Subject: mower for steep banks

Hello,

We look after road embankments, flood banks and orchards. Our people still cut the steep parts on foot, and we want them off the slope. Please design a radio-controlled tracked slope mower that we can use ourselves and sell to other contractors. We expect to take 400 a year. It is a middle-priced product: cost matters, but not ahead of staying upright.

It should cut at least 450 mm wide, at any height from 25 to 130 mm, set from the transmitter. It has to work on banks of up to 45 degrees, climbing as well as crossing, at about 4 km/h. It must hold its place when the power is off.

It must pass a 1,000 mm gate and stand in a trailer bay 1,050 mm long. To get under branches and fence rails it may be 650 mm high at most. Two people load it over ramps, so please stay below 180 kg.

There is no mains supply on site. The crews carry petrol in cans, and the mower should run all day on that. The electrics should be 24 V, to suit our chargers and spares, and sized for 2.2 kW.

The operator may stand 150 m away. If the radio link drops, or someone presses a stop button on the machine, then drive, height setting and engine must stop. Nothing may start again until a person resets it on purpose.

Expect rain, wet grass, dust and hidden stones. Blades, tracks and other wearing parts get changed in a farm workshop with ordinary tools.

Regards,
Grounds equipment purchasing

---

**What a 45 degree bank asks for**

I start with 160 kg, which leaves something below the 180 kg limit. On a 45 degree bank the weight pulls downhill with 160 × 9.81 × sin 45° = 1,110 N. I add a tenth of the equal normal load for rolling, which makes 1,221 N. The track's cords run 105 mm from the sprocket's axis, so each sprocket needs 64 N m. Turning on the climb adds about 230 N a track, taking 635 mm of track on the ground and a friction of 1.0, without which nothing climbs 45 degrees. That makes 89 N m for a few seconds.

The other demand is a low, wide machine. Crossing a bank, it tips over the outer edge of its lugs, 447 mm from the middle. The centre of gravity would have to lie 447 mm up for that to happen at 45 degrees. The heavy units all have their centres below that height.

**Where the blade goes**

A deck hung in front would be easy to reach. The tracks are 867 mm long and the deck is 652 mm, so the machine would be about 1.5 m long, and the bay is 1,050 mm. The deck therefore hangs between the tracks. Across the machine I have 520 mm of deck, 43 mm to each track and two tracks of 150 mm, which is 906 mm. The blade sweeps 500 mm.

**The engine rides with the blade**

The blade needs 12 N m at 3,000 rpm, or 3.8 kW. An electric blade would take 157 A at 24 V, far beyond the 2.2 kW allowed. So a vertical-shaft petrol engine of 4.5 kW carries the blade on its own crankshaft, and engine and deck rise together. A mechanical drive to the tracks would have to follow that lift with shafts or belts. Electric track drives need only cables across it.

A 28 V, 1.5 kW generator stands behind the engine. Pulleys of 125 and 63 mm turn it at about 5,950 rpm. The belt runs inside a folded bed 38 mm high, above the deck and away from the grass. At full output the generator leaves the blade less than 3 kW, so heavy grass on a steep climb has to be taken slowly.

**A lift that keeps the blade level**

Hinging the deck at its front edge would take one pivot line. The blade's centre is 296 mm behind that edge, and 105 mm of height change would tilt it by 21 degrees. I use a parallelogram instead, with four 6 mm steel cranks, pivots 300 mm apart and a tie rod on each side. A 22 mm tube joins the front cranks, so the two sides rise together. Each crank carries a bronze bush that turns on a journal that an M12 pin clamps to the rail.

The rear idlers have a radius of 100 mm and the front rollers 60 mm, which tips the chassis nose down by 3.6 degrees. Taller rear deck links take out 3.1 of these. The remaining half degree puts the blade's front tip 4 mm lower than its rear.

I estimate 44 kg on the lift. With that weight square to the 190 mm crank arm, and the actuators at their shortest lever of 53 mm, the pair must push 432 × 190 / 53 = 1,550 N. Two actuators of 1,500 N give 3,000 N. Their stroke of 56 mm takes 8 s at 7 mm/s, and their screws lock themselves.

**Tracks, drives and frame**

Each sprocket has a 24 V, 800 W brushed motor with 30:1 gearing, rated at 66 N m and 125 N m at peak. At 100 rpm, 11 teeth and 60 mm links give 3.96 km/h. Spring-applied brakes are to hold the machine. At 45 degrees each has to hold 555 N × 0.105 m / 30 = 1.9 N m at the motor; the supplier has to confirm that torque.

The sprocket sits above and ahead of the rear idler, and the track wraps it by only 69 degrees. About two teeth carry the pull, so the tension has to be kept up. Threaded rods on both sides of each beam move the end axles. The front axle has 42 mm left in its slot, which takes up about 80 mm of track, more than one link.

At peak torque the track pulls with 1,190 N, 86 mm outside the side plate. That puts about 100 N m into the plate. The plates are S355, 6 mm thick, and a deep gusset inside the track's loop leads the moment down into the 4 mm track beam.

**The box at the back**

Two 12 V, 20 Ah batteries and the electrics fill a box across the rear. Its walls are 1.5 mm steel. Lid, hood and rain cover are aluminium, because they lie high and toward the rear, where weight helps the machine to tip backwards. The end axles stand toward the rear of their slots for the same reason. The antenna is outside, on the lid.

The air slots in the right wall would let in rain and dust. A filter like the fan's lies over them, under a folded cover that is open at its foot. Folding leaves a slit of 1.5 mm at each of its upper corners, which has to be closed with sealant. The opening is 67 by 34.5 mm, or 2,310 mm², so it chokes the air no more than the slots do with their 2,200 mm².

The stop button drops a self-holding relay, and with it the contactor, the lift and the ignition. They stay off until the key is turned to its reset. After a lost link the control board's software alone could let them start again, so the link holds the same relay. When it is lost the receiver stops its pulses, and a detector on the board feeds the relay's coil only while pulses come. They reach it through a capacitor, so a line stuck high or low drops the relay too.

Between its lowest and highest places the deck rises about 130 mm. The engine's three leads therefore hang in a slack loop between a tie on the left motor and a clip on the deck. The lamps' loom follows a tie rod.

**Making 400 a year**

At this number I avoid press tools. Plates, covers and cranks are laser-cut, and folded where they need it, rails and members are sawn from box tube, and the frame is welded in a jig and powder coated. The track wheels and sprockets are sand-cast in ductile iron, with 2 degrees of draft and 1.5 mm of stock on the turned outer faces. Pins and spacers are turned from bar. Engine, generator, gearmotors, actuators, tracks and most of the electrics are bought.

Wheels, gearmotors and sprockets go onto the coated frame first. The filled rear box is bolted on from the front, and cranks, actuators and tracks follow. The bare deck is hung from below. Engine, generator and belt come down onto it as one unit, and then guard, blade, lamps, hood and lid are fitted.

To tension the belt, hood and guard come off, four bolts are loosened and a jack screw draws it tight. The blade comes off with one centre bolt and two side bolts. Seven screws free the lid.

**Check against the brief**

- Cutting width: met, 500 mm against 450.
- Cutting height: met for 25 to 130 mm. The front tip goes from 18 to 148 mm and the rear tip from 22 to 152 mm. Setting it from the transmitter is to be tested.
- Speed: met at rated motor speed, 3.96 km/h for about 4. Missed in heavy grass on a steep climb, where blade and generator ask more than 3.8 + 1.5 = 5.3 kW of a 4.5 kW engine: a stronger one must be chosen.
- Climbing 45 degrees: by estimate the drive needs 64 N m of its rated 66, a margin that 5 kg more would use up. Drive and grip are to be tested.
- Stability at 45 degrees: missed, for want of a reserve. Nose uphill, I estimate that it tips back at about 46 degrees with the deck at its top and at about 52 with it down. Until that is mended, steep banks could only be crossed, or climbed with the deck down, and neither is shown to be safe yet. Both figures, and crossing at 45 degrees, need a tilt test; for crossing, the height of the centre of gravity has to be worked out first. The rear idlers must move back, on longer beams and tracks, until it stands nose uphill at 45 degrees with a reserve and the deck at its top; how far has to be worked out, and the drive with it, which has only 5 kg in hand. The model that follows has neither this change, nor the stronger engine named above, nor the blade's brake named below, and all three hold up its release.
- Holding with the power off: the brakes are fitted; to be tested at 45 degrees.
- Size: met, 906 mm wide for 1,000, about 935 long for 1,050 and 590 high for 650.
- Mass: 160 kg by estimate, within 180; to be weighed.
- 24 V and 2.2 kW: 24 V is met, 2.2 kW is to be checked. At rated load the drives take 2,016 W, the lift 101 W, lamps and fan 38 W. That leaves 45 W to hold off the flywheel brake and feed the other coils. For seconds the drives take 160 A, or 3,840 W; the buyer has to be asked whether 2.2 kW may be passed by such peaks.
- All day on petrol: to be tested. Both drives at full rating take 84 A and the generator gives 54 A, so the batteries would last 40 minutes at most. Average draw has to stay below the generator's output.
- Radio at 150 m, stop and reset: the stop is missed, because the blade coasts, as said below; the rest is to be tested. The stop button and a lost link both drop the self-holding relay by circuits that work without the control board's software.
- Rain and dust: the lid has a gasket, the fan a filter, and the right wall's air slots a filter under a rain cover; to be tested. The motor driver's cooling has to be tested with that cover on.
- Wet grass and hidden stones: not shown. Grip and clogging have to be tested in wet grass, and blade, crankshaft and deck with struck and thrown stones.
- Ordinary tools: met for changing the blade and for belt and track tension. A new belt is a longer job: hood, guard, blade and sleeve come off, the leads are freed, and engine and generator are lifted off the deck after six bolts are undone. Changing a track is to be tested.
- Price: not costed; that has to be done for 400 a year before release.

The blade has no brake and coasts after the ignition is cut. There the need for a stop is missed, and that can't stay: the engine needs a spring-applied flywheel brake that is held off electrically and comes on whenever the ignition is cut. Which brake fits this engine, and the pull, place and leads of its coil, have to be worked out with the engine's supplier, and its stopping time has to be tested.

Some other weak spots stay open. The tracks run without speed feedback, so the operator corrects drift across a bank. There is no obstacle sensor. Whether the work allows either is a question for the buyer; if not, sensors must be added. The engine's lubrication at 45 degrees has to be confirmed with its supplier, or an engine rated for that slope chosen.

design.py (build123d, millimetres) builds the pieces and their assembly, and ends with product, the parts list, where each made piece names the folder of its shop programs. Its other words: bodies: what moves as one, the first standing still; joins: how the copies of a body hold; joints: a tree, each at 0 in the pose drawn; stops: copies that meet at the end of a range; loops: pins that close a linkage; couples: gears, screws, belts and cables; cables: drawn only; order: each copy with the way it comes from, and how far; show: about six seconds of the product at work; beside: lies by the product; yearly: how many are made in a year; spec: the ratings, loads, sizes and flows of such a product; drives: what moves each axis; tools: tool points with their payload. Part 1 of 4:

FILE: design.py
"""Radio-controlled tracked slope mower: petrol engine and blade on a lifting deck, two electric track drives.

Parts of the machine are placed in the chassis' own axes: x across (+x is its left), u to the rear, w up, from the middle
of the track beams. The large rear idlers tip the chassis nose down by TILT; the deck hangs turned back by LEVEL about its
front edge, and what it carries is placed in axes that are turned with it.
"""
from functools import cache
from math import acos, asin, atan2, cos, degrees, dist, hypot, pi, radians, sin, sqrt, tan

from build123d import *


SIDES = (1, -1)  # left, right
PLATE, SHEET, THIN, LEVER = 4, 2, 1.5, 6  # thicknesses: beams and lugs, covers, rear box and guard, cranks
EDGE, LEAD_IN, CAST_STOCK = 0.5, 1, 1.5  # chamfers on turned ends and where a fit starts; stock on the machined faces of castings
CLEAR = {3: 3.4, 4: 4.5, 5: 5.5, 6: 6.6, 8: 9, 10: 11, 12: 13}  # clearance holes
PITCH = {3: 0.5, 4: 0.7, 5: 0.8, 6: 1, 8: 1.25, 10: 1.5, 12: 1.75}
UNF_D, UNF_PITCH = 9.525, 1.058  # 3/8-24 UNF
FLANGE_BOLT = {6: (14.2, 10, 6.6), 8: (18, 13, 8.1), UNF_D: (20.6, 14.3, 8.6), 12: (26.6, 16, 11.5)}  # DIN 6921: flange, across flats, head
SEMS = {3: (5.6, 2.4, 0.8), 4: (7.6, 3.1, 0.9), 5: (9.2, 3.7, 1.2)}  # pan screws with a captive spring washer: head, its height, washer
CLINCH = {5: (6.4, 8.7, 2), 6: (8.7, 11, 4), 8: (10.5, 12.7, 5.5)}  # self-clinching nuts: hole, body, height
NUT = {4: (7, 3.2), 6: (10, 5.2), 8: (13, 6.8), 10: (16, 8.4), 12: (18, 10.8)}  # ISO 4032

# Tracks and wheels
TRACK_X, TRACK_W, LINKS = 378, 150, 33
TREAD_H, BAND_T, CORE_H = 15, 12, 9  # lugs, band, and the ridge of the steel cores on which the wheels run
TRACK_T = TREAD_H + BAND_T + CORE_H
CORD = CORE_H + BAND_T / 2  # from the running ridge to the steel cords
FRONT_U, REAR_U, ROLLER_R, IDLER_R = -300, 335, 60, 100  # both end axles stand toward the rear of their slots, against tipping back
TILT = degrees(asin((IDLER_R - ROLLER_R) / (REAR_U - FRONT_U)))
AXLE_Z = TRACK_T + ROLLER_R - FRONT_U * sin(radians(TILT))
FRONT_AXLE, MID_AXLE, REAR_AXLE = (FRONT_U, 0), (0, FRONT_U * tan(radians(TILT))), (REAR_U, 0)
RIM_W, RIM_T, WEB_T, HUB_D, HUB_W, DRAFT = 22, 10, 8, 66, 36, 2
BEARING_BORE, BEARING_D, BEARING_W, LIP_D = 20, 47, 14, 41  # 6204-2RS
SEAT_D, AXLE_D = BEARING_D - 0.015, BEARING_BORE - 0.02  # N7 for the rings that turn, g6 for those that stand
CIRCLIP_D, CIRCLIP_T, CIRCLIP_GROOVE = 49.5, 1.75, 1.85  # DIN 472
SPROCKET, SPROCKET_R, TOOTH_R, TEETH, TOOTH_W, SPOKES = (186, 172), 90, 105, 11, 14, 6
SPROCKET_HUB_D, SPROCKET_HUB_W, SPOKE_W, SPOKE_T = 50, 50, 20, 10
OUTPUT_D, OUTPUT_KEY, OUTPUT_KEY_H, OUTPUT_KEY_L = 25, 8, 7, 45  # the gearbox's shaft and its DIN 6885 key
END_WASHER_BORE, END_WASHER_D, END_WASHER_T = 8.5, 34, 4

# Track beams and tensioners
BEAM_GAP, CHEEK_T, BEAM_TOP, BEAM_BOTTOM, BEAM_END, BEAM_NOSE, NOSE_R = 76, 6, 34, -40, 326, 360, 28
FLANGE = {1: BEAM_GAP / 2 + PLATE, -1: -BEAM_GAP / 2 - CHEEK_T}  # from the track's middle to the outsides of the beam's flange and of its cheek
SLOT_FROM, SLOT_TO, WINDOW_W, WINDOW_L, NOTCH_U = 275, 342, 38, 146, 190
FLARE_W, FLARE_FROM, FLARE_TO = 64, 275, 295  # the end notches open out under the track, where its guide lugs run past the beam's top
IDLER_STOP = 302  # the cheek's rear slot ends here, and keeps the idler off the sprocket's teeth
TENON_U, TENON_L = 140, 24  # they locate the cheek in the beam's top, and are welded flush
FORK_PLAY, STACK_PLAY = 1, 0.4  # the axle is shorter than the coated fork, and bearings and spacers than the axle
AXLE_L, AXLE_THREAD, AXLE_DRILL, AXLE_CORE = BEAM_GAP - FORK_PLAY, 23, 28, 10.2
SPACER_L, SPACER_D, SPACER_BORE = (AXLE_L - STACK_PLAY) / 2 - BEARING_W, 27, 20.5
LUG_U, LUG_W, LUG_H, ROD_OFF, ROD_L = 212, 30, 32, 18, 125
TAB_REACH, TAB_TAIL, ROD_HOLE = 24, 15, 10.25

# Frame
RAIL_X, RAIL_W, RAIL_H, RAIL_TOP, RAIL_FRONT, RAIL_REAR = 271, 30, 50, 208, -374, 110
SIDE_T, RAIL_WALL, MEMBER_WALL, TUBE_WALL = 6, 3, 4, 2  # side plates and gussets; walls of the rails, the front member and the other tubes
RAIL_IN, RAIL_OUT, RAIL_MID = RAIL_X - RAIL_W / 2, RAIL_X + RAIL_W / 2, RAIL_TOP - RAIL_H / 2
FRAME_OUT, SHELF_U = RAIL_OUT + SIDE_T, 230
HITCH = (-332, 177)  # spare hole for a push blade
MEMBER, MEMBER_TOP, CORNER = 30, 200, 55
SLEEVE_TUBE, WELD_CHAMFER = {6: (7, 12), 8: (9, 14)}, 1.5  # bore and outside of the sleeves where bolts pass a tube, welded and dressed flush
WELD_GAP = 0.25  # on the diameter of a piece that is welded into another
RAIL_ENDS = (RAIL_FRONT + SHEET, RAIL_REAR - SHEET)  # of the tube, between its caps
SLEEVE_HOLE = {d: outside + WELD_GAP for d, (_, outside) in SLEEVE_TUBE.items()}
MEMBER_U, MEMBER_MID = RAIL_FRONT + MEMBER / 2, MEMBER_TOP - MEMBER / 2
GUSSET_U, GUSSET_TOE, REAR_GUSSET_U, REAR_GUSSET_TOE, GUSSET_H = -182, 50, 95, 60, 166
MOTOR, MOTOR_D, MOTOR_END, EAR_R, FLANGE_R = (186, 250), 108, 168, 78, 62
MOTOR_OFF, GEAR_RATIO = MOTOR[1] - SPROCKET[1], 30
MOTOR_CAP_D, MOTOR_HOLE = 110, 113  # the brake cap goes through the side plate
LEAD_NOTCH = (30, 9)  # in the top of that cap, where its leads lie while it does
MOTOR_SCREWS = [(a, b) for a in (-42, 42) for b in (-24, 20)]  # round the output shaft

# Lift
PIVOT_U, PIVOT_SPAN = -290, 300
PIVOTS = [(PIVOT_U, RAIL_MID), (PIVOT_U + PIVOT_SPAN, RAIL_MID)]
CRANK_X = 249
CRANK_IN, CRANK_OUT, CHEEK_IN = CRANK_X - LEVER / 2, CRANK_X + LEVER / 2, FRAME_OUT + 3
ARM, TIE, CROSS = (185, -45), (14, 78), (-24, 108)  # from the pivot: deck pin, tie pin, cross tube
BRIDGE, BRIDGE_H = (-8, 64), 50
CROSS_D, CROSS_WALL, CROSS_HALF = 22, 3, 304
END_PLAY = 0.8  # along each pin of the lift, for what welding and coat take away
# Each pivot pin clamps a journal against a sleeve that is welded through rail and side plate; the crank's bush turns on the journal
PIVOT_D, PIVOT_BORE, PIVOT_L, PIVOT_THREAD, PIVOT_HEAD, RAIL_SLEEVE_D = 12, 12.2, 80, 26, (24, 5), 22
CRANK_HUB_D, CRANK_HUB_L = 32, 20
BUSH_BORE, BUSH_D, BUSH_PRESS, BUSH_FLANGE_D, BUSH_FLANGE = 20, 24, 0.07, 30, RAIL_IN - CRANK_OUT - END_PLAY
JOURNAL_D, JOURNAL_L = BUSH_BORE - 0.2, CRANK_HUB_L + BUSH_FLANGE + 2 * END_PLAY
KEY_FLATS, KEY_DEPTH, KEY_PILOT, KEY_DRILL = 5.1, 6, 5.2, 8  # a hexagon key holds the pivot pin while its nut is tightened
PIN_D, PIN_HOLE, PIN_HEAD, PIN_GROOVE, PIN_TAIL = 7.9, 8.3, (13, 3), (6, 0.75), 3
CLEVIS_W, CLEVIS_L, CLEVIS_THREAD, TIE_L, TIE_THREAD = 16, 48, 16, 232, 32  # DIN 71752 G8x32
SLEEVE_BORE, SLEEVE_D, SLEEVE_L, HANGER_IN, HANGER_HOLE = 8.2, 12, 8.4, 233, 12.5
BOSS_D, BOSS_H, BOSS_SPIGOT = 20, 6, 14  # welded into each crank for the deck's bolt
ACTUATOR_X, ACTUATOR_PIN, ACTUATOR_TUBE, EYE_W, EYE_GAP = 275, (-80, 236), 138, 8, 8.8
SHORT_GRIP, LONG_GRIP = EYE_GAP + 2 * PLATE + END_PLAY, CHEEK_IN + LEVER - (CRANK_X - CLEVIS_W / 2) + END_PLAY
CRANK_DOWN, CRANK_UP = -38, 6.5

# Deck and what it carries
DECK_T, DECK_TOP, DECK_HALF, DECK_FRONT, DECK_REAR, SKIRT_H, LIP_H = 4, 100, 260, -332, 320, 73, 32
DECK_EDGE, SKIRT_HOLE = (DECK_FRONT, DECK_TOP), (-290, -22)
RAKE = 0.5  # the blade runs 4 lower at the front than at the rear
LEVEL = TILT - RAKE
STRIP_HALF, STRIP_H, STRIP_T, STRIP_HOLES, STRIP_PITCH, STRIP_DROP = 256, 24, 3, 10, 47, 20
STRIP_X = [k * STRIP_PITCH for k in range(-STRIP_HOLES // 2, STRIP_HOLES // 2 + 1) if k]
STRIP_BOLTS = [k * STRIP_PITCH for k in (-4, -1, 1, 4)]
FLAP_T, FLAP_HALF, FLAP_H, FLAP_TEETH, FLAP_TOOTH = 4, 250, 76, 14, 13  # its notches end below the blade
REAR_FLAP_H = 68  # hangs below the blade
BED_T, BED_H, BED_HALF, BED_FOOT, BED_FRONT, BED_REAR = 3, 38, 106, 134, -164, 252  # carries engine and generator, and covers their belt
BED_BOLTS = [(s * 121, (BED_FRONT + BED_REAR) / 2 + k * 184) for s in SIDES for k in (-1, 0, 1)]
BED_WINDOW, PROBE_D, DECK_HOLE = (146, 98), 8, 44  # for the generator's shaft and bolts, a rod that tries the belt, the blade's sleeve
ENGINE_U, ENGINE_W, ENGINE_PCD, ENGINE_HOLE = -36, DECK_TOP + BED_H, 203.2, 60  # 8 inch engine foot
ENGINE_BOLTS = [(ENGINE_PCD / 2 * cos(radians(a)), ENGINE_PCD / 2 * sin(radians(a))) for a in (30, 150, 270)]
CRANKSHAFT_D, CRANKSHAFT_L, CRANKSHAFT_KEY, CRANKSHAFT_KEY_L = 22.2, 80.2, 4.76, 70  # 7/8 x 3 5/32 inch shaft
CRANKSHAFT_BORE, CRANKSHAFT_KEYWAY = 22.225, 4.8  # 7/8 inch, in the hubs that slide onto it
GENERATOR_U, GENERATOR_W, GENERATOR_SHAFT, GENERATOR_KEY = ENGINE_U + 225, ENGINE_W + PLATE, 17, 5
BELT_SLACK, BELT_TAKE_UP = 15, 10  # the generator slides forward to take the belt, and back to tension it
GENERATOR_H, GENERATOR_STUD, GENERATOR_STUD_H = 150, 18, 14
GENERATOR_BOLTS = [(a, b) for a in (-62, 62) for b in (-25, 25)]
SLIDE_HALF, SLIDE_FRONT, SLIDE_REAR, SLIDE_BOLTS = 99, -62, 68, [(s * 86, v) for s in SIDES for v in (-35, 35)]  # the generator's plate
JACK_TAB, JACK_TAB_W, JACK_DROP, JACK_L = 83, 40, 19, 45  # a screw in the plate's tab bears on the bed and draws the belt tight
PULLEY_TOP, PULLEY_L, PULLEY_W, PULLEY_HUB = ENGINE_W - 2, 20, 14, 36
BIG_PULLEY, SMALL_PULLEY, GROOVE_W, GROOVE_OVER, GROOVE_DEPTH = 125, 63, 8.5, 2, 11  # SPZ, ISO 4183
GROOVE_ANGLE = {BIG_PULLEY: 38, SMALL_PULLEY: 34}  # ISO 4183: 34 up to a datum diameter of 80
PULLEY_LOW = PULLEY_TOP - PULLEY_L
ADAPTER_D, ADAPTER_L, CHANNEL_T, CHANNEL_L, CHANNEL_W, CHANNEL_H, BLADE_BOLT_R = 36, 65, 3, 104, 66, 14, 37
CHANNEL_LOW = PULLEY_LOW - ADAPTER_L - CHANNEL_T
BLADE_L, BLADE_W, BLADE_T, BLADE_BEND, BLADE_FLAT, BLADE_DROP, BLADE_RAMP = 496, 60, 4, 8, 75, 12, 25
EDGE_FROM, EDGE_ANGLE, EDGE_LAND, WING_FROM, WING_ANGLE, WING_L = 135, 30, 0.5, 180, 30, 26
GUARD_HALF, GUARD_FRONT, GUARD_REAR, GUARD_TOP, GUARD_FOOT, GUARD_NOTCH = 138, 113, 267, 357, 26, (120, 14)
GUARD_LOW, GUARD_LAP, GUARD_BOLT, GUARD_U = 35, 15, (15, 57), (GUARD_FRONT + GUARD_REAR) / 2  # its walls lap onto two angles
GUARD_BOLTS = [(s * (GUARD_HALF + GUARD_BOLT[0]), GUARD_U + e * GUARD_BOLT[1]) for s in SIDES for e in SIDES]
THROTTLE, THROTTLE_SCREWS, THROTTLE_PIVOT, THROTTLE_R, THROTTLE_FOOT = (156, 333), (-14, 14), 10, 28, 6
HANDLE_L, HANDLE_OUT = 46, 5  # the T ends short of the track motor's cap
# The engine's three leads follow the deck in a slack loop under the left motor, between a tie on its can and a clip on the deck
LOOP_X, LOOP_D, LOOP_BACK, LOOP_TOP, LOOP_MID = 195, 14, 238, 178, 132
LOOP_TIE_R, LOOP_TIE_ANGLE = MOTOR_D / 2 + 13, 210
LOOP_WAYS = {"starter": (-3.5, 0), "earth": (3.5, 0), "ignition": (0, 5)}  # each lead's place in tie and clip: across, and toward the loop's inside
DECK_CLIP_U, DECK_CLIP_W, DECK_CLIP_WALL, DECK_CLIP_REACH = 90, 15, 2, 23
DECK_CLIP_BOLT = (LOOP_X - DECK_CLIP_REACH, DECK_CLIP_U)

# Bumper and lamps
BUMPER_T, BUMPER_HALF, BUMPER_END, BUMPER_R, BUMPER_BOLT_X, BUMPER_SPARE_X = 15, 435, -262, 55, 215, 48
POD_H, POD_DEPTH, POD_FRONT, POD_LEAN, POD_BOLT_X, POD_SLOT = 103, 46, -394, 5, 52, 12
POD_FOOT, POD_TOP, POD_TIP = (86, 258), (126, 259), (285, 72)
LOUVRES, LOUVRE_LOW, LOUVRE_PITCH, LOUVRE_W, LOUVRE_EDGE = 8, 15, 8.6, 4.2, 11
LAMP_X = 186
CLIP_BORE, CLIP_T, CLIP_REACH = 5, 0.8, 12  # P-clips for the lead between the lamps
LOOM_D, LOOM_TIE_U = 8, (-175, -80)  # the lamps' loom, and where it is tied to the right tie rod

# Rear box and hood
BOX_HALF, BOX_FRONT, BOX_REAR, BOX_TOP, BOX_FLOOR, BOX_RIDGE, BOX_KEEL, BOX_KNEE = 293, 325, 520, 450, 140, 396, 408, 212
LID_SLOPE, LID_BEND = 39, 3
BOX_EAVE = BOX_TOP - (BOX_REAR - BOX_RIDGE) * tan(radians(LID_SLOPE))
GASKET_W, GASKET_T, GASKET_GAP, LEDGE, LID_LIP = 20, 3, 2, 30, 34  # the lid's foam seal, squeezed to the gap, and the seat under it
SEAT, LEDGE_X = SHEET + GASKET_GAP, BOX_HALF - LEDGE / 2
SEAT_TOP, LID_SCREW_DOWN, LID_LOW_SCREW = BOX_TOP - SEAT, (22, 136), BOX_KNEE + 19
RIVET_NUT = (7, 10, 14)  # M5 with a closed end: shank, head, length; its head is the lid's stop
BOX_WALL, BOX_BOLT_W = BOX_FRONT + THIN, RAIL_MID - 3
BOX_BOLTS = [s * x for s in SIDES for x in (205, 240)]
FAN, FAN_SIZE, FAN_HOLES, FAN_T, FILTER_T = (431, 302), 92, 82.5, 25, 4  # 92 mm fan
RAIN_HALF, RAIN_DEPTH, RAIN_TOP = 35, 36, 50  # cover of the right wall's air slots, on their filter
SOCKET, SOCKET_D, SOCKET_L, SOCKET_HOLES = (368, 394), 22, 14, 34
GROMMET, GROMMET_HOLE = (270, 402), 36
MOTOR_WAYS = {"armature plus": (5, 2, -8), "armature minus": (5, -4.5, -7), "brake": (4, 0, 0), "lift": (5, 8, -4)}  # each cable, and its place in the bundle
WAYS = {1: {**MOTOR_WAYS, "ignition": (4, -8.5, -2), "starter": (7, -6.5, 5), "earth": (7, 1.5, 8), "generator": (6, 8, 3)},
        -1: {**MOTOR_WAYS, "lamps": (LOOM_D, -4, 6)}}
GROMMETS = [(s * GROMMET[0], GROMMET[1]) for s in SIDES]
BUNDLE = [(GROMMET[0], 296, GROMMET[1]), (238, 212, 342)]  # the straight of each cable bundle; its tie is in the middle
HOOD_HALF, HOOD_FRONT, HOOD_GAP, HOOD_NOTCH, HOOD_FLANGE = 291, 72, 126, 132, 27
HOOD_ARM, HOOD_ARM_X, HOOD_ARM_L, HOOD_STUB_L = 20, 264, 230, 36
HOOD_ARM_ROOT, ANCHOR_U = 62, 336  # the arms run on under the lid's seat, and carry the ties that hold the bundles
HOOD_ARM_LOW, HOOD_SLEEVE_L = SEAT_TOP - THIN - HOOD_ARM, HOOD_ARM + THIN + GASKET_GAP
HOOD_BOLT_U, HOOD_MID_BOLT_U = (111, 268), 304
BATTERY, POST, POST_D, POST_H = (181, 77, 167), (75, 25), 12, 4  # 12 V 20 Ah block and its terminals
BATTERY_PLAY = (2.5, 1.5)  # along and across each block, whose case may be 2 longer and 1 wider
BOOT_D, BOOT_H, BOOT_SPOUT, BOOT_WAY = 24, 14, 28, (15, 8)  # rubber cover of a terminal, with a way for two lugs
CLAMP, CLAMP_H, CLAMP_T, CLAMP_HALF, CLAMP_ROD_L = 30, 18, 3, 196, 185  # on the edge away from the terminals
CLAMP_ROD_X = BATTERY[0] + BATTERY_PLAY[0] + 3  # an M6 rod stands at each end of the pair
CLAMP_FRONT, CLAMP_ROD_U, CLAMP_ROD_HOLE, CLAMP_HOOK = BOX_WALL + 1, BOX_WALL + 20, 6.2, 15
DRAIN_D, DRAINS = 8, [(s * 240, BOX_FRONT + 14) for s in SIDES]
STOP_X, KEY_X, METER_X, ANTENNA_X, PANEL_DOWN, PANEL_HOLE, METER_HOLE = 0, -130, 120, -215, 85, 22.3, (46, 27)

# Electrics tray
TRAY_HALF, TRAY_H, TRAY_T, TRAY_W, TRAY_OFF = 240, 108, 5, 388, 3  # it stands off the wall on spacers, clear of its screws' tips
TRAY_STUDS, STUD_L = [(s * 230, v) for s in SIDES for v in (-34, 34)], 18
DRIVER, DRIVER_HOLES = (-150, 0), [(a, b) for a in (-58, 58) for b in (-40, 40)]
BOARD, BOARD_SIZE, BOARD_T, STANDOFF, STANDOFF_STUD = (-5, 0), (140, 100), 1.6, 10, 6
BOARD_HOLES = [(a, b) for a in (-65, 65) for b in (-45, 45)]
CONTACTOR, BREAKER, CONTROL_FUSE = (115, 30), (115, -10), (115, -40)
SOLENOID, RECEIVER, GENERATOR_FUSE = (188, 33), (188, -4), (188, -38)
FOOT_HOLES, TERMINAL = [(-26, 0), (26, 0)], 11
POWER_PLUGS = {  # sockets on the control board; no plug fits another's socket, unless that has the same nets
    "left lift": (-49, -40), "supply": (-31, -40), "engine": (-14, -40), "contactor": (0, -40), "solenoid": (16, -40), "lamps": (32, -40),
    "right lift": (49, -40), "charge": (34, 12)}
PLUGS = {**POWER_PLUGS, "fan": (-52, 42), "driver": (-38, 42), "meter": (-24, 42), "stop": (-8, 42), "key": (9, 42), "receiver": (42, 42)}

RADIO_X, RADIO_FOOT, RADIO_LEAN, FOAM, FOAM_LAP, FOAM_FLAT, FOAM_GRIP = -330, -536, 35, (32, 186, 120), 22, 10, 3
RADIO_HALF, RADIO_BACK, RADIO_T, RADIO_UP, RADIO_SUNK = 82, 44, 44, 4, 3
STICK, GIMBAL_D, SCREEN, SCREEN_SIZE, KEYS, KEYS_SIZE = (44, 102), 50, (0, 32), (60, 42), (42, 32), (15, 46)
POWER_PANEL, POWER_SIZE, KNOB, TOGGLE = (0, 122), (30, 44), (9, 154), (46, 146)

CHASSIS = Pos(0, 0, AXLE_Z) * Rot(TILT, 0, 0)
FACING = {"+x": Plane.YZ, "-x": Plane((0, 0, 0), (0, -1, 0), (-1, 0, 0)), "+y": Plane((0, 0, 0), (-1, 0, 0), (0, 1, 0)), "-y": Plane.XZ, "+z": Plane.XY,
          "-z": Plane((0, 0, 0), (1, 0, 0), (0, 0, -1))}
ON_BASE = (Align.CENTER, Align.CENTER, Align.MIN)


# ---------------------------------------------------------------- geometry
def polar(r, angle, centre=(0, 0)):
    return (centre[0] + r * cos(radians(angle)), centre[1] + r * sin(radians(angle)))


def plus(a, b):
    return (a[0] + b[0], a[1] + b[1])


def both(point):
    return [(s * point[0], point[1]) for s in SIDES]


def turned(point, angle):
    return polar(hypot(*point), degrees(atan2(point[1], point[0])) + angle)


def tangents(circles):
    """For a band laid anticlockwise round circles (x, y, r), r negative where it is hollow: the angle at which it leaves each."""
    return [degrees(atan2(b[1] - a[1], b[0] - a[0]) - acos((a[2] - b[2]) / dist(a[:2], b[:2]))) for a, b in zip(circles, circles[1:] + circles[:1])]


def wrapped(circles, grow=0):
    """The face inside that band; r = 0 is a sharp corner."""
    leaves = tangents(circles)
    with BuildSketch() as sketch:
        with BuildLine():
            for k, (x, y, r) in enumerate(circles):
                after, meet, leave = circles[(k + 1) % len(circles)], leaves[k - 1], leaves[k]
                turn = (leave - meet) % 360 - (360 if r < 0 else 0)
                if r + grow:
                    ThreePointArc(*[polar(r + grow, meet + turn * f, (x, y)) for f in (0, 0.5, 1)])
                Line(polar(r + grow, leave, (x, y)), polar(after[2] + grow, leave, after))
        make_face()
    return sketch.sketch


def outline(*corners):
    """A polygon; a corner (x, y, r) is rounded."""
    area = sum(a[0] * b[1] - a[1] * b[0] for a, b in zip(corners, corners[1:] + corners[:1]))
    with BuildSketch() as sketch:
        Polygon(*[c[:2] for c in (corners if area > 0 else corners[::-1])], align=None)
        for corner in corners:
            if len(corner) > 2:
                fillet(sketch.vertices().sort_by_distance((*corner[:2], 0))[0], corner[2])
    return sketch.sketch


def folded(path, t, radius=None):
    """Section of a folded sheet: one face follows the path, and the metal lies on its left."""
    radius = radius or t
    heads = [degrees(atan2(b[1] - a[1], b[0] - a[0])) for a, b in zip(path, path[1:])]
    near, far = [], []
    for point, before, after in zip(path, heads[:1] + heads, heads + heads[-1:]):
        turn = (after - before + 180) % 360 - 180
        other = polar(t / cos(radians(turn / 2)), before + turn / 2 + 90, point)
        near.append((*point, radius + t * (turn > 0)) if turn else point)
        far.append((*other, radius + t * (turn < 0)) if turn else other)
    return outline(*near, *far[::-1])


def spun(*corners):
    """Half the section (r, z) of a round piece, ready to revolve about Z."""
    return Plane.XZ * outline(*corners)


def tube_section(w, h, wall=TUBE_WALL):
    with BuildSketch() as sketch:
        RectangleRounded(w, h, 1.5 * wall)
        RectangleRounded(w - 2 * wall, h - 2 * wall, 0.5 * wall, mode=Mode.SUBTRACT)
    return sketch.sketch


def holes(plane, points, d):
    """Circles on a plane, to be cut through."""
    with BuildSketch(plane) as sketch:
        with Locations(*points):
            Circle(d / 2)
    return sketch.sketch


def keyway_top(shaft, high):
    """From the axis to the floor of a hub's keyway, for a key so high (DIN 6885)."""
    return round(shaft / 2 + 0.4 * high + 0.5, 1)


def mouths(bore, low, high, size=LEAD_IN):
    """The section of a bore along Z with a lead-in at each end."""
    r = bore / 2
    return spun((0, low), (r + size, low), (r, low + size), (r, high - size), (r + size, high), (0, high))


def on_deck(x, u, w):
    """A point of the deck's axes in the chassis' axes."""
    return (x, *plus(DECK_EDGE, turned((u - DECK_FRONT, w - DECK_TOP), -LEVEL)))


def reach(angle):
    """Pin to pin length of an actuator with the cranks turned by angle."""
    return dist(ACTUATOR_PIN, plus(PIVOTS[0], turned(TIE, angle)))


TRACK_WHEELS = [(*FRONT_AXLE, ROLLER_R), (*REAR_AXLE, IDLER_R), (*SPROCKET, SPROCKET_R)]
TRACK_LEAVES = tangents(TRACK_WHEELS)
MESH_ANGLE = TRACK_LEAVES[1] + (TRACK_LEAVES[2] - TRACK_LEAVES[1]) % 360 / 2  # a tooth stands in the middle of the wrap
TIE_PINS = [plus(p, TIE) for p in PIVOTS]
DECK_PINS = [plus(p, ARM) for p in PIVOTS]
STROKE = (round(reach(CRANK_DOWN) - reach(0), 1), round(reach(CRANK_UP) - reach(0), 1))


def track_stations(shift, sunk=0):
    """Places along the cords, one a link: x across, y along, z outward; sunk so far where the track bends."""
    runs = []
    for k in (2, 0, 1):
        wheel, after, meet, leave = TRACK_WHEELS[k], TRACK_WHEELS[(k + 1) % 3], TRACK_LEAVES[k - 1], TRACK_LEAVES[k]
        r = wheel[2] + CORD
        runs.append((radians((leave - meet) % 360) * r, wheel, meet, True))
        runs.append((dist(polar(r, leave, wheel), polar(after[2] + CORD, leave, after)), wheel, leave, False))
    length, places = sum(run[0] for run in runs), []
    for link in range(LINKS):
        s = (runs[0][0] / 2 + (link + shift) * length / LINKS) % length
        for span, wheel, angle, curved in runs:
            if s <= span:
                break
            s -= span
        angle += degrees(s / (wheel[2] + CORD)) * curved
        point = polar(0 if curved else s, angle + 90, polar(wheel[2] + CORD - sunk * curved, angle, wheel))
        places.append(Pos(0, *point) * Rot(angle - 90, 0, 0))
    return places


# ---------------------------------------------------------------- frame (MIG-welded, powder coated)
def make_side_plate():
    top, under, low = RAIL_TOP - 1.5 * RAIL_WALL, RAIL_TOP - RAIL_H, BEAM_TOP - PLATE
    with BuildPart() as plate:
        with BuildSketch(Plane.YZ):
            add(outline((RAIL_FRONT, top), (RAIL_FRONT, under), (-200, under, 50), (-200, low + 28, 24), (-SHELF_U, low + 28), (-SHELF_U, low),
                        (290, low, 20), (BOX_KEEL - 6, BOX_FLOOR - 22, 8), (BOX_KEEL - 6, BOX_FLOOR),  # the tail carries the box
                        (BOX_FRONT, BOX_FLOOR), (BOX_FRONT, top),
                        (MOTOR[0] + EAR_R, top, 20), (MOTOR[0] + EAR_R, MOTOR[1]), (MOTOR[0] - EAR_R, MOTOR[1]), (MOTOR[0] - EAR_R, top, 30)))
            with Locations(MOTOR):
                Circle(EAR_R)
                Circle(MOTOR_HOLE / 2, mode=Mode.SUBTRACT)
        extrude(amount=SIDE_T)
        for points, d in ((PIVOTS, RAIL_SLEEVE_D + WELD_GAP), ([HITCH], CLEAR[12]), ([plus(SPROCKET, p) for p in MOTOR_SCREWS], CLEAR[8])):
            extrude(holes(Plane.YZ, points, d), SIDE_T, mode=Mode.SUBTRACT)
    return plate.part


def beam_side(top, rear_slot=SLOT_FROM):
    """Side view of a beam's flange: round noses, two slots for the end axles and a hole for the middle one."""
    with BuildSketch(Plane.YZ) as sketch:
        add(wrapped([(BEAM_NOSE - NOSE_R, -6, NOSE_R), (-BEAM_NOSE + NOSE_R, -6, NOSE_R), (-SLOT_FROM, BEAM_BOTTOM + NOSE_R, NOSE_R),
                     (SLOT_FROM, BEAM_BOTTOM + NOSE_R, NOSE_R)]))
        add(outline((-BEAM_END, 0), (BEAM_END, 0), (BEAM_END, top), (-BEAM_END, top)))
        for s, start in zip(SIDES, (rear_slot, SLOT_FROM)):
            with Locations((s * (start + SLOT_TO) / 2, 0)):
                SlotCenterToCenter(SLOT_TO - start, CLEAR[12], mode=Mode.SUBTRACT)
        with Locations(MID_AXLE):
            Circle(CLEAR[12] / 2, mode=Mode.SUBTRACT)
    return sketch.sketch


def make_track_beam():
    """Outer flange and top in one fold; the top runs in to the side plate. x = 0 is the track's middle."""
    out, shelf, lap = FLANGE[1], FRAME_OUT - TRACK_X, FLANGE[-1] - PLATE
    with BuildPart() as beam:
        extrude(Plane.XZ * folded([(out, BEAM_BOTTOM), (out, BEAM_TOP), (shelf, BEAM_TOP)], PLATE), BEAM_NOSE, both=True)
        extrude(beam_side(BEAM_TOP), -shelf, both=True, mode=Mode.INTERSECT)
        with BuildSketch(Plane.XY.offset(BEAM_TOP)):
            SlotOverall(WINDOW_L, WINDOW_W, rotation=90)
            for s in SIDES:
                with Locations((0, s * (NOTCH_U + WINDOW_L))):
                    SlotOverall(2 * WINDOW_L, WINDOW_W, rotation=90)
                flare = [(WINDOW_W / 2, s * FLARE_FROM), (FLARE_W / 2, s * FLARE_TO, 10), (FLARE_W / 2, s * BEAM_NOSE)]
                add(outline(*flare, *[(-x, *rest) for x, *rest in flare[::-1]]))
                add(outline((shelf, s * SHELF_U), (lap, s * (SHELF_U + 30), 15), (lap, s * BEAM_NOSE), (shelf, s * BEAM_NOSE)))
                with Locations((FLANGE[-1] + CHEEK_T / 2, s * TENON_U)):
                    Rectangle(CHEEK_T + WELD_GAP, TENON_L + WELD_GAP)
        extrude(amount=-PLATE, mode=Mode.SUBTRACT)
    return beam.part


def make_beam_cheek():
    with BuildPart() as cheek:
        extrude(beam_side(BEAM_TOP - PLATE, IDLER_STOP), CHEEK_T / 2, both=True)
        with BuildSketch(Plane.YZ):
            with Locations(*both((TENON_U, BEAM_TOP - PLATE / 2))):
                Rectangle(TENON_L, PLATE)
        extrude(amount=CHEEK_T / 2, both=True)
    return cheek.part


def make_gusset():
    slim = 7  # where the track passes
    with BuildPart() as gusset:
        extrude(Plane.XZ * outline((0, 0), (GUSSET_TOE, 0), (GUSSET_TOE, 6), (slim, 50, 70), (slim, GUSSET_H, 4), (0, GUSSET_H)), SIDE_T / 2, both=True)
    return gusset.part


def make_rear_gusset():
    """It stands inside the track's loop, and takes the sprocket's pull from the rail's end down into the beam."""
    with BuildPart() as gusset:
        extrude(Plane.XZ * outline((0, 0), (REAR_GUSSET_TOE, 0), (REAR_GUSSET_TOE, 8), (18, GUSSET_H, 4), (0, GUSSET_H)), SIDE_T / 2, both=True)
    return gusset.part


def make_corner_plate():
    """Lies on the front member, against the rail."""
    with BuildPart() as corner:
        extrude(outline((0, 0), (CORNER, 0), (CORNER, 6), (6, CORNER), (0, CORNER)), PLATE)
    return corner.part


def make_rail():
    with BuildPart() as rail:
        extrude(Plane.XZ.offset(-RAIL_ENDS[1]) * tube_section(RAIL_W, RAIL_H, RAIL_WALL), RAIL_ENDS[1] - RAIL_ENDS[0])
        extrude(holes(Plane.YZ, [(u, 0) for u, _ in PIVOTS], RAIL_SLEEVE_D + WELD_GAP), RAIL_W, both=True, mode=Mode.SUBTRACT)
        extrude(holes(Plane.YZ, [(HITCH[0], HITCH[1] - RAIL_MID)], CLEAR[12]), RAIL_W, both=True, mode=Mode.SUBTRACT)
    return rail.part


def make_rail_cap():
    """It covers half the tube's wall; the weld fills the step, and is dressed flush."""
    with BuildPart() as cap:
        with BuildSketch():
            RectangleRounded(RAIL_W - RAIL_WALL, RAIL_H - RAIL_WALL, RAIL_WALL)
        extrude(amount=SHEET)
    return cap.part


def make_rail_sleeve():
    """Welded in its chamfers and dressed flush, so that the pin's head and the journal bear on its ends."""
    return ring(PIVOT_BORE, RAIL_SLEEVE_D, RAIL_W + SIDE_T, WELD_CHAMFER, EDGE)


def make_front_member():
    with BuildPart() as member:
        extrude(Plane.YZ * tube_section(MEMBER, MEMBER, MEMBER_WALL), RAIL_IN, both=True)
        extrude(holes(Plane.XZ, both((BUMPER_BOLT_X, 0)), CLEAR[8]), MEMBER, both=True, mode=Mode.SUBTRACT)
        extrude(holes(Plane.XY, both((POD_BOLT_X, 0)) + both((LAMP_X, 0)), CLEAR[6]), MEMBER, both=True, mode=Mode.SUBTRACT)
    return member.part


def make_rear_member():
    with BuildPart() as member:
        extrude(Plane.YZ * tube_section(RAIL_W, RAIL_H), RAIL_OUT, both=True)
        extrude(holes(Plane.XZ, [(x, 0) for x in BOX_BOLTS], SLEEVE_HOLE[8]), RAIL_W, both=True, mode=Mode.SUBTRACT)
    return member.part


def make_member_sleeve():
    return ring(*SLEEVE_TUBE[8], RAIL_W, WELD_CHAMFER)


def make_actuator_lug():
    foot = RAIL_TOP - ACTUATOR_PIN[1]
    with BuildPart() as lug:
        extrude(Plane.YZ * outline((-9, foot), (38, foot), (38, 22, 4), (10, 22, 4), (5, 9, 3), (-9, 9, 7)), PLATE / 2, both=True)
        extrude(holes(Plane.YZ, [(0, 0)], PIN_HOLE), PLATE, both=True, mode=Mode.SUBTRACT)
    return lug.part


def make_tension_lug():
    with BuildPart() as lug:
        extrude(Plane.XZ * outline((0, -LUG_W / 2), (LUG_H, -LUG_W / 2, 3), (LUG_H, LUG_W / 2, 3), (0, LUG_W / 2)), LEVER / 2, both=True)
        extrude(holes(Plane.XZ, [(ROD_OFF, 0)], CLEAR[10]), LEVER, both=True, mode=Mode.SUBTRACT)
    return lug.part


def make_pull_tab():
    """An angle under the axle bolt; the tension rod is welded into its standing leg."""
    with BuildPart() as tab:
        extrude(folded([(LUG_H, -TAB_REACH), (0, -TAB_REACH), (0, TAB_TAIL)][::-1], PLATE), LUG_W / 2, both=True)
        extrude(holes(Plane.YZ, [(0, 0)], CLEAR[12]), PLATE, mode=Mode.SUBTRACT)
        extrude(holes(Plane.XZ, [(ROD_OFF, 0)], ROD_HOLE), TAB_REACH, mode=Mode.SUBTRACT)
    return tab.part


# ---------------------------------------------------------------- wheels
def wheel(r, web_t, machined=True, stock=CAST_STOCK):
    """An iron disc with rim and hub, drafted from its middle; as cast it has stock on its rim, hub faces and bore."""
    lean, rim, web = tan(radians(DRAFT)), RIM_W / 2, web_t / 2
    hub, edge = HUB_W / 2 + stock * (not machined), r + stock + rim * lean
    dish = [(r - RIM_T - (rim - web) * lean, web, 4), (r - RIM_T, rim)] if web < rim else []
    half = [(HUB_D / 2 - (hub - web) * lean, hub), (HUB_D / 2, web, 4), *dish, (edge - rim * lean, rim)]
    core = LIP_D / 2 - 2 * stock
    with BuildPart() as disc:
        revolve(spun((core, 0), (core + hub * lean, hub), *half, (edge, 0), *[(p[0], -p[1], *p[2:]) for p in half[::-1]], (core + hub * lean, -hub)))
        if machined:
            seat, groove = SEAT_D / 2, BEARING_W + CIRCLIP_GROOVE
            Cylinder(r, HUB_W, mode=Mode.INTERSECT)
            revolve(spun((0, -hub), (LIP_D / 2, -hub), (LIP_D / 2, -BEARING_W), (seat, -BEARING_W), (seat, BEARING_W), (CIRCLIP_D / 2, BEARING_W),
                         (CIRCLIP_D / 2, groove),
                         (seat, groove), (seat, hub - EDGE), (seat + EDGE, hub), (0, hub)), mode=Mode.SUBTRACT)
    return disc.part


def make_roller(machined=True):
    return wheel(ROLLER_R, RIM_W, machined)


def make_idler(machined=True):
    return wheel(IDLER_R, WEB_T, machined)


def at_tooth_root(edge):
    points = [edge.position_at(t) for t in (0, 0.5, 1)]
    return all(abs(hypot(p.X, p.Y) - SPROCKET_R) < 0.5 and abs(p.Z) < TOOTH_W / 2 + 0.1 for p in points) and any(abs(p.Z) > 1 for p in points)


def make_sprocket(machined=True, stock=CAST_STOCK):
    lean, hub, rim, inner = tan(radians(DRAFT)), SPROCKET_HUB_W / 2 + stock * (not machined), RIM_W / 2, SPROCKET_R - 14
    root, web = SPROCKET_HUB_D / 2, SPOKE_T / 2
    half = [(0, hub), (root - (hub - web) * lean, hub), (root, web, 3), (inner, web, 3), (inner + (rim - web) * lean, rim), (SPROCKET_R - rim * lean, rim)]
    with BuildPart() as sprocket:
        revolve(spun(*half, (SPROCKET_R, 0), *[(p[0], -p[1], *p[2:]) for p in half[::-1]]))
        with BuildSketch() as teeth:
            with PolarLocations(0, TEETH):
                add(outline((SPROCKET_R - 6, -15), (TOOTH_R, -5, 3), (TOOTH_R, 5, 3), (SPROCKET_R - 6, 15)))
        extrude(teeth.sketch, TOOTH_W / 2, both=True, taper=DRAFT)
        fillet([e for e in sprocket.edges() if at_tooth_root(e)], 2)
        with BuildSketch() as windows:
            Circle(inner - 4)
            Circle(root + 4, mode=Mode.SUBTRACT)
            with PolarLocations(inner / 2, SPOKES):
                Rectangle(inner, SPOKE_W, mode=Mode.SUBTRACT)
            fillet(windows.vertices(), 5)
        extrude(windows.sketch, rim, both=True, taper=-DRAFT, mode=Mode.SUBTRACT)
        if machined:
            revolve(mouths(OUTPUT_D, -hub, hub), mode=Mode.SUBTRACT)
            Box(keyway_top(OUTPUT_D, OUTPUT_KEY_H), OUTPUT_KEY, 2 * hub, align=(Align.MIN, Align.CENTER, Align.CENTER), mode=Mode.SUBTRACT)
    return sprocket.part


def make_axle():
    r, half, core = AXLE_D / 2, AXLE_L / 2, AXLE_CORE / 2
    with BuildPart() as axle:
        revolve(spun((0, -half), (r - LEAD_IN, -half), (r, LEAD_IN - half), (r, half - LEAD_IN), (r - LEAD_IN, half), (0, half)))
        for s in SIDES:
            bore = [(0, 0), (6, 0), (6, AXLE_THREAD), (core, AXLE_THREAD), (core, AXLE_DRILL), (0, AXLE_DRILL + 0.6 * core)]
            revolve(spun(*[(x, s * (half - z)) for x, z in bore]), mode=Mode.SUBTRACT)
    return axle.part


def ring(bore, d, length, edge=0.0, mouth=0.0):
    with BuildPart() as piece:
        Cylinder(d / 2, length, align=ON_BASE)
        if edge:
            chamfer(piece.edges().filter_by(GeomType.CIRCLE), edge)
        if mouth:
            revolve(mouths(bore, 0, length, mouth), mode=Mode.SUBTRACT)
        else:
            Cylinder(bore / 2, length, align=ON_BASE, mode=Mode.SUBTRACT)
    return piece.part


def make_wheel_spacer():
    return ring(SPACER_BORE, SPACER_D, SPACER_L, EDGE, EDGE)


def make_end_washer():
    return ring(END_WASHER_BORE, END_WASHER_D, END_WASHER_T, EDGE)


# ---------------------------------------------------------------- lift
def crank(edge, *more):
    with BuildPart() as lever:
        extrude(Plane.YZ * wrapped([(0, 0, 23), (*ARM, 14), *edge]), LEVER / 2, both=True)
        for point, d in (((0, 0), CRANK_HUB_D + WELD_GAP), (ARM, BOSS_SPIGOT + WELD_GAP), (TIE, PIN_HOLE), *more):
            extrude(holes(Plane.YZ, [point], d), LEVER, both=True, mode=Mode.SUBTRACT)
    return lever.part


def make_front_crank():
    return crank([(52, 36, -24), (*TIE, 14), (*CROSS, 17), (-72, 40, -52)], (CROSS, CROSS_D + WELD_GAP))


def make_rear_crank():
    return crank([(68, 24, -22), (12, 52, 34), (*TIE, 13), (-3, 47, -19)])  # the hollow clears the clevis


def make_crank_hub():
    return ring(BUSH_D, CRANK_HUB_D, CRANK_HUB_L, EDGE, EDGE)


def make_link_boss():
    r, spigot = BOSS_D / 2, BOSS_SPIGOT / 2
    with BuildPart() as boss:
        revolve(spun((4, -LEVER), (spigot - EDGE, -LEVER), (spigot, EDGE - LEVER), (spigot, 0), (r, 0), (r, BOSS_H - EDGE), (r - EDGE, BOSS_H), (4, BOSS_H)))
    return boss.part


def make_crank_cheek():
    with BuildPart() as cheek:
        extrude(Plane.YZ * wrapped([(-8, 40, 5), (16, 42, 5), (*TIE, 13), (*CROSS, 17), (-76, 48, -60)]), LEVER / 2, both=True)
        for point, d in ((TIE, PIN_HOLE), (CROSS, CROSS_D + WELD_GAP)):
            extrude(holes(Plane.YZ, [point], d), LEVER, both=True, mode=Mode.SUBTRACT)
    return cheek.part


def make_cheek_bridge():
    with BuildPart() as bridge:
        with BuildSketch(Plane.XZ):
            Rectangle(CHEEK_IN - CRANK_OUT, BRIDGE_H)
        extrude(amount=PLATE / 2, both=True)
    return bridge.part


def make_cross_tube():
    with BuildPart() as tube:
        with BuildSketch(Plane.YZ):
            Circle(CROSS_D / 2)
            Circle(CROSS_D / 2 - CROSS_WALL, mode=Mode.SUBTRACT)
        extrude(amount=CROSS_HALF, both=True)
    return tube.part


def make_pivot_pin():
    (head, high), r, end, pilot = PIVOT_HEAD, PIVOT_D / 2, -PIVOT_L, KEY_PILOT / 2
    with BuildPart() as pin:
        revolve(spun((0, high), (head / 2 - 1, high), (head / 2, high - 1), (head / 2, 0), (r, 0), (r, end + 1.2), (r - 1.2, end),
                     (pilot, end), (pilot, end + KEY_DRILL), (0, end + KEY_DRILL + 0.6 * pilot)))
        with BuildSketch(Plane.XY.offset(end)):
            RegularPolygon(KEY_FLATS / 2, 6, major_radius=False)
        extrude(amount=KEY_DEPTH, mode=Mode.SUBTRACT)
    return pin.part


def make_pivot_journal():
    return ring(PIVOT_BORE, JOURNAL_D, JOURNAL_L, EDGE, EDGE)


def make_pivot_bush():
    r, flange, end = (BUSH_D + BUSH_PRESS) / 2, BUSH_FLANGE_D / 2, -CRANK_HUB_L
    with BuildPart() as bush:
        revolve(spun((0, end), (r - EDGE, end), (r, end + EDGE), (r, 0), (flange, 0), (flange, BUSH_FLANGE), (0, BUSH_FLANGE)))
        revolve(mouths(BUSH_BORE, end, BUSH_FLANGE, EDGE), mode=Mode.SUBTRACT)
    return bush.part


def clip_pin(grip):
    """A headed pin with a groove for a DIN 6799 clip."""
    (head, high), (groove, wide), r, end = PIN_HEAD, PIN_GROOVE, PIN_D / 2, -grip - PIN_TAIL
    with BuildPart() as pin:
        revolve(spun((0, high), (head / 2 - 0.5, high), (head / 2, high - 0.5), (head / 2, 0), (r, 0), (r, -grip), (groove / 2, -grip),
                     (groove / 2, -grip - wide),
                     (r, -grip - wide), (r, end + 0.5), (r - 0.5, end), (0, end)))
    return pin.part


def make_crank_pin():
    return clip_pin(LONG_GRIP)


def make_clevis_pin():
    return clip_pin(SHORT_GRIP)


def make_tie_rod():
    with BuildPart() as rod:
        Cylinder(4, TIE_L)
        chamfer(rod.edges().filter_by(GeomType.CIRCLE), 0.8)
    return rod.part


def make_link_sleeve():
    return ring(SLEEVE_BORE, SLEEVE_D, SLEEVE_L, EDGE)

# ---------------------------------------------------------------- deck and blade
def make_deck():
    """A tray folded from one sheet; z = 0 is its top."""
    bend = 2 * DECK_T
    front, rear, side = DECK_FRONT + bend, DECK_REAR - bend, DECK_HALF - bend
    with BuildPart() as deck:
        extrude(Plane.XZ.offset(-rear) * folded([(DECK_HALF, -SKIRT_H), (DECK_HALF, 0), (-DECK_HALF, 0), (-DECK_HALF, -SKIRT_H)], DECK_T), rear - front)
        extrude(Plane.YZ * outline((front, 0), (front, -SKIRT_H, 45), (rear, -SKIRT_H, 20), (rear, 0)), DECK_HALF, both=True, mode=Mode.INTERSECT)
        extrude(Plane.YZ * folded([(DECK_REAR, -LIP_H), (DECK_REAR, 0), (DECK_FRONT, 0), (DECK_FRONT, -LIP_H)], DECK_T), side, both=True)
        extrude(holes(Plane.XZ, [(x, -STRIP_DROP) for x in STRIP_X], CLEAR[6]), -DECK_FRONT, both=True, mode=Mode.SUBTRACT)
        extrude(holes(Plane.YZ, [SKIRT_HOLE], CLEAR[10]), DECK_HALF, both=True, mode=Mode.SUBTRACT)
        for points, d in (([(0, ENGINE_U)], DECK_HOLE), (BED_BOLTS, CLEAR[8]), ([*GUARD_BOLTS, DECK_CLIP_BOLT], CLINCH[6][0])):
            extrude(holes(Plane.XY, points, d), -DECK_T, mode=Mode.SUBTRACT)
    return deck.part


def make_engine_bed():
    """A hat section with closed ends, in which the belt runs above the deck; z = 0 is the deck's top."""
    inner, under, bend, hem = BED_HALF - BED_T, BED_H - BED_T, 2 * BED_T, 1
    travel = GENERATOR_U + (BELT_TAKE_UP - BELT_SLACK) / 2
    with BuildPart() as bed:
        path = [(-BED_FOOT, 0), (-inner, 0), (-inner, under), (inner, under), (inner, 0), (BED_FOOT, 0)]
        extrude(Plane.XZ.offset(bend - BED_REAR) * folded(path, BED_T), BED_REAR - BED_FRONT - 2 * bend)
        extrude(Plane.YZ * folded([(BED_REAR, hem), (BED_REAR, BED_H), (BED_FRONT, BED_H), (BED_FRONT, hem)], BED_T), BED_HALF - bend, both=True)
        with BuildSketch(Plane.XY.offset(BED_H)):
            with Locations((0, ENGINE_U)):
                Circle(ENGINE_HOLE / 2)
                with Locations(*ENGINE_BOLTS):
                    Circle(CLEAR[8] / 2)
            with Locations((0, travel)):
                RectangleRounded(*BED_WINDOW, 6)
            with Locations(*[plus((0, GENERATOR_U), p) for p in SLIDE_BOLTS]):
                Circle(CLINCH[8][0] / 2)
        extrude(amount=-BED_T, mode=Mode.SUBTRACT)
        extrude(holes(Plane.XY, BED_BOLTS, CLINCH[8][0]), BED_T, mode=Mode.SUBTRACT)
        extrude(holes(Plane.YZ, [((ENGINE_U + GENERATOR_U) / 2, BED_H - 17)], PROBE_D), BED_HALF, mode=Mode.SUBTRACT)
    return bed.part


def make_generator_plate():
    """Slides on the bed and covers its window; the origin is on the generator's shaft, in the plate's underside."""
    with BuildPart() as plate:
        extrude(outline((-SLIDE_HALF, SLIDE_FRONT, 6), (SLIDE_HALF, SLIDE_FRONT, 6), (SLIDE_HALF, SLIDE_REAR, 6), (-SLIDE_HALF, SLIDE_REAR, 6)), PLATE)
        extrude(Plane.YZ * folded([(0, 0), (JACK_TAB, 0), (JACK_TAB, -JACK_DROP - 14)], PLATE), JACK_TAB_W / 2, both=True)
        with BuildSketch():
            Circle(PULLEY_HUB / 2 + 2)
            with Locations(*GENERATOR_BOLTS):
                Circle(CLEAR[8] / 2)
            with Locations(*[plus((0, (BELT_SLACK - BELT_TAKE_UP) / 2), p) for p in SLIDE_BOLTS]):
                SlotCenterToCenter(BELT_SLACK + BELT_TAKE_UP, CLEAR[8], rotation=90)
        extrude(amount=PLATE, mode=Mode.SUBTRACT)
        extrude(holes(Plane.XZ.offset(-JACK_TAB), [(0, -JACK_DROP)], CLINCH[8][0]), -PLATE, mode=Mode.SUBTRACT)
    return plate.part


def deck_link(pin):
    """It stands square on the deck, and reaches up to the crank's pin; the taller rear pair levels the blade."""
    foot = -turned((pin[0] - DECK_FRONT, pin[1] - DECK_TOP), LEVEL)[1]
    with BuildPart() as link:
        extrude(Plane.YZ * wrapped([(-30, foot, 0), (30, foot, 0), (0, 0, 14)]), LEVER / 2, both=True)
        extrude(holes(Plane.YZ, [(0, 0)], HANGER_HOLE), LEVER, both=True, mode=Mode.SUBTRACT)
    return link.part


def make_deck_link():
    return deck_link(DECK_PINS[0])


def make_rear_deck_link():
    return deck_link(DECK_PINS[1])


def make_clamp_strip():
    with BuildPart() as strip:
        with BuildSketch():
            RectangleRounded(2 * STRIP_HALF, STRIP_H, 1.5)
            with Locations(*[(x, 0) for x in STRIP_X]):
                Circle(CLEAR[6] / 2, mode=Mode.SUBTRACT)
        extrude(amount=STRIP_T)
    return strip.part


def flap_edge(serrated):
    """Corners of a flap, from its line of bolts."""
    top, low = STRIP_H / 2, STRIP_H / 2 - (FLAP_H if serrated else REAR_FLAP_H)
    steps = 2 * FLAP_TEETH if serrated else 1
    return [(FLAP_HALF, top), (-FLAP_HALF, top), *[(FLAP_HALF * (2 * k / steps - 1), low + FLAP_TOOTH * (serrated and k % 2 == 0)) for k in range(steps + 1)]]


def flap(serrated):
    with BuildPart() as sheet:
        extrude(outline(*flap_edge(serrated)), FLAP_T)
        extrude(holes(Plane.XY, [(x, 0) for x in STRIP_X], CLEAR[6]), FLAP_T, mode=Mode.SUBTRACT)
    return sheet.part


def make_front_flap():
    return flap(True)


def make_rear_flap():
    return flap(False)


def groove_width(datum, over):
    """Of a pulley's SPZ groove, so far outside its datum line."""
    return GROOVE_W + 2 * over * tan(radians(GROOVE_ANGLE[datum] / 2))


def pulley(datum, bore, key):
    r, mid, floor = datum / 2 + GROOVE_OVER, PULLEY_W / 2, GROOVE_OVER - GROOVE_DEPTH
    wide, narrow = groove_width(datum, GROOVE_OVER) / 2, groove_width(datum, floor) / 2
    with BuildPart() as disc:
        revolve(spun((0, 0), (r, 0), (r, mid - wide), (r - GROOVE_DEPTH, mid - narrow), (r - GROOVE_DEPTH, mid + narrow), (r, mid + wide), (r, PULLEY_W),
                     (PULLEY_HUB / 2, PULLEY_W), (PULLEY_HUB / 2, PULLEY_L - EDGE), (PULLEY_HUB / 2 - EDGE, PULLEY_L), (0, PULLEY_L)))
        revolve(mouths(bore, 0, PULLEY_L, EDGE), mode=Mode.SUBTRACT)
        Box(keyway_top(bore, key), key, PULLEY_L, align=(Align.MIN, Align.CENTER, Align.MIN), mode=Mode.SUBTRACT)
    return disc.part


def make_engine_pulley():
    return pulley(BIG_PULLEY, CRANKSHAFT_BORE, CRANKSHAFT_KEYWAY)


def make_generator_pulley():
    return pulley(SMALL_PULLEY, GENERATOR_SHAFT, GENERATOR_KEY)


def make_blade_sleeve():
    with BuildPart() as sleeve:
        add(ring(CRANKSHAFT_BORE, ADAPTER_D, ADAPTER_L, EDGE, LEAD_IN))
        Box(keyway_top(CRANKSHAFT_BORE, CRANKSHAFT_KEYWAY), CRANKSHAFT_KEYWAY, ADAPTER_L, align=(Align.MIN, Align.CENTER, Align.MIN), mode=Mode.SUBTRACT)
    return sleeve.part


def make_blade_channel():
    half = CHANNEL_W / 2
    with BuildPart() as channel:
        extrude(Plane.YZ * folded([(-half, CHANNEL_H), (-half, 0), (half, 0), (half, CHANNEL_H)], CHANNEL_T), CHANNEL_L / 2, both=True)
        extrude(holes(Plane.XY, [(s * BLADE_BOLT_R, 0) for s in SIDES], CLEAR[8]), CHANNEL_T, mode=Mode.SUBTRACT)
        Cylinder(5, CHANNEL_T, align=ON_BASE, mode=Mode.SUBTRACT)
    return channel.part


def make_blade(ground=True):
    """A cranked bar that turns clockwise from above, with a ground edge and a lifting wing at each end; z = 0 is the underside of its middle."""
    tip, half, knee = BLADE_L / 2, BLADE_W / 2, BLADE_FLAT + BLADE_DROP / tan(radians(BLADE_RAMP))
    fold, low = half - WING_L + 4, -BLADE_DROP
    with BuildPart() as blade:
        extrude(Plane.XZ * folded([(-tip, low), (-knee, low), (-BLADE_FLAT, 0), (BLADE_FLAT, 0), (knee, low), (tip, low)], BLADE_T, BLADE_BEND),
                half, both=True)
        for turn in (Rot(0, 0, 0), Rot(0, 0, 180)):
            notch = outline((WING_FROM - 40, half), (WING_FROM - 14, fold - 8, 6), (WING_FROM, fold - 8, 4), (WING_FROM, fold - 3.5), (tip, fold - 3.5),
                            (tip, half))
            extrude(turn * Pos(0, 0, low) * notch, BLADE_T, mode=Mode.SUBTRACT)
            wing = folded([(fold - 5, low), (fold, low), polar(WING_L, WING_ANGLE, (fold, low))], BLADE_T, BLADE_BEND)
            extrude(turn * (Plane.YZ.offset(WING_FROM) * wing), tip - WING_FROM)
            if ground:
                bevel = outline((-half, low + EDGE_LAND), (-half + (BLADE_T - EDGE_LAND) / tan(radians(EDGE_ANGLE)), low + BLADE_T), (-half, low + BLADE_T))
                extrude(turn * (Plane.YZ.offset(EDGE_FROM) * bevel), tip - EDGE_FROM, mode=Mode.SUBTRACT)
        extrude(holes(Plane.XY, [(s * BLADE_BOLT_R, 0) for s in SIDES], CLEAR[8]), BLADE_T, mode=Mode.SUBTRACT)
        Cylinder(5, BLADE_T, align=ON_BASE, mode=Mode.SUBTRACT)
    return blade.part


def make_guard():
    """The louvred cover of the generator; z = 0 is the deck's top."""
    high, inner = GUARD_TOP - DECK_TOP, GUARD_HALF - THIN
    half, deep = GUARD_NOTCH
    with BuildPart() as guard:
        path = [(-inner, GUARD_LOW), (-inner, high - THIN), (inner, high - THIN), (inner, GUARD_LOW)]
        extrude(Plane.XZ.offset(-GUARD_REAR) * folded(path, THIN), GUARD_REAR - GUARD_FRONT)
        with BuildSketch(Plane.XY.offset(high)):  # cut back for the tank and its filler
            add(outline((-half, GUARD_FRONT), (half, GUARD_FRONT), (half - deep, GUARD_FRONT + deep, 8), (deep - half, GUARD_FRONT + deep, 8)))
        extrude(amount=-THIN, mode=Mode.SUBTRACT)
        with BuildSketch(Plane.YZ):
            with Locations((GUARD_U + 3, high - 60)):
                with GridLocations(15, 0, 7, 1):
                    SlotOverall(50, 5, rotation=90)
        extrude(amount=GUARD_HALF, both=True, mode=Mode.SUBTRACT)
        extrude(holes(Plane.YZ, [(THROTTLE[0] + u, THROTTLE[1] - DECK_TOP) for u in THROTTLE_SCREWS], CLINCH[5][0]), -GUARD_HALF, mode=Mode.SUBTRACT)
    return guard.part


def make_guard_foot():
    """An angle that is welded to the outside of the guard's wall."""
    with BuildPart() as foot:
        extrude(Plane.XZ * folded([(0, GUARD_LOW + GUARD_LAP), (0, 0), (GUARD_FOOT, 0)], THIN), (GUARD_REAR - GUARD_FRONT) / 2, both=True)
        extrude(holes(Plane.XY, [(GUARD_BOLT[0], e * GUARD_BOLT[1]) for e in SIDES], CLEAR[6]), THIN, mode=Mode.SUBTRACT)
    return foot.part


# ---------------------------------------------------------------- bumper and lamp pods
def make_bumper():
    """A flat bar; y = 0 is the middle of its front run."""
    x, back = BUMPER_HALF - BUMPER_T / 2, BUMPER_END - RAIL_FRONT + BUMPER_T / 2
    with BuildPart() as bumper:
        with BuildLine() as path:
            FilletPolyline((-x, back), (-x, 0), (x, 0), (x, back), radius=BUMPER_R)
        with BuildSketch(Plane.XZ.offset(-back)):
            with Locations((-x, 0)):
                Rectangle(BUMPER_T, MEMBER)
        sweep(path=path.line)
        extrude(holes(Plane.XZ, both((BUMPER_BOLT_X, 0)) + both((BUMPER_SPARE_X, 0)), CLEAR[8]), BUMPER_T, both=True, mode=Mode.SUBTRACT)
    return bumper.part


def make_lamp_housing():
    """Both pods' roofs and inner walls and the bridge between them; the origin is under the bridge's front edge."""
    foot, top, roof, lean = POD_FOOT[0] + 1.4, POD_TOP[0] + 1.4, POD_H - SHEET, POD_H * tan(radians(POD_LEAN))
    with BuildPart() as housing:
        extrude(Plane.XZ * folded([(-POD_TOP[1], roof), (-top, roof), (-foot, 0), (foot, 0), (top, roof), (POD_TOP[1], roof)], SHEET), POD_DEPTH, both=True)
        extrude(Plane.YZ * outline((0, 0), (POD_DEPTH, 0), (POD_DEPTH - lean, POD_H), (-lean, POD_H)), POD_TIP[0], both=True, mode=Mode.INTERSECT)
        with BuildSketch():
            with Locations(*both((POD_BOLT_X, MEMBER_U - POD_FRONT - POD_SLOT / 2))):
                SlotCenterToCenter(POD_SLOT, CLEAR[6], rotation=90)
        extrude(amount=SHEET, mode=Mode.SUBTRACT)
    return housing.part
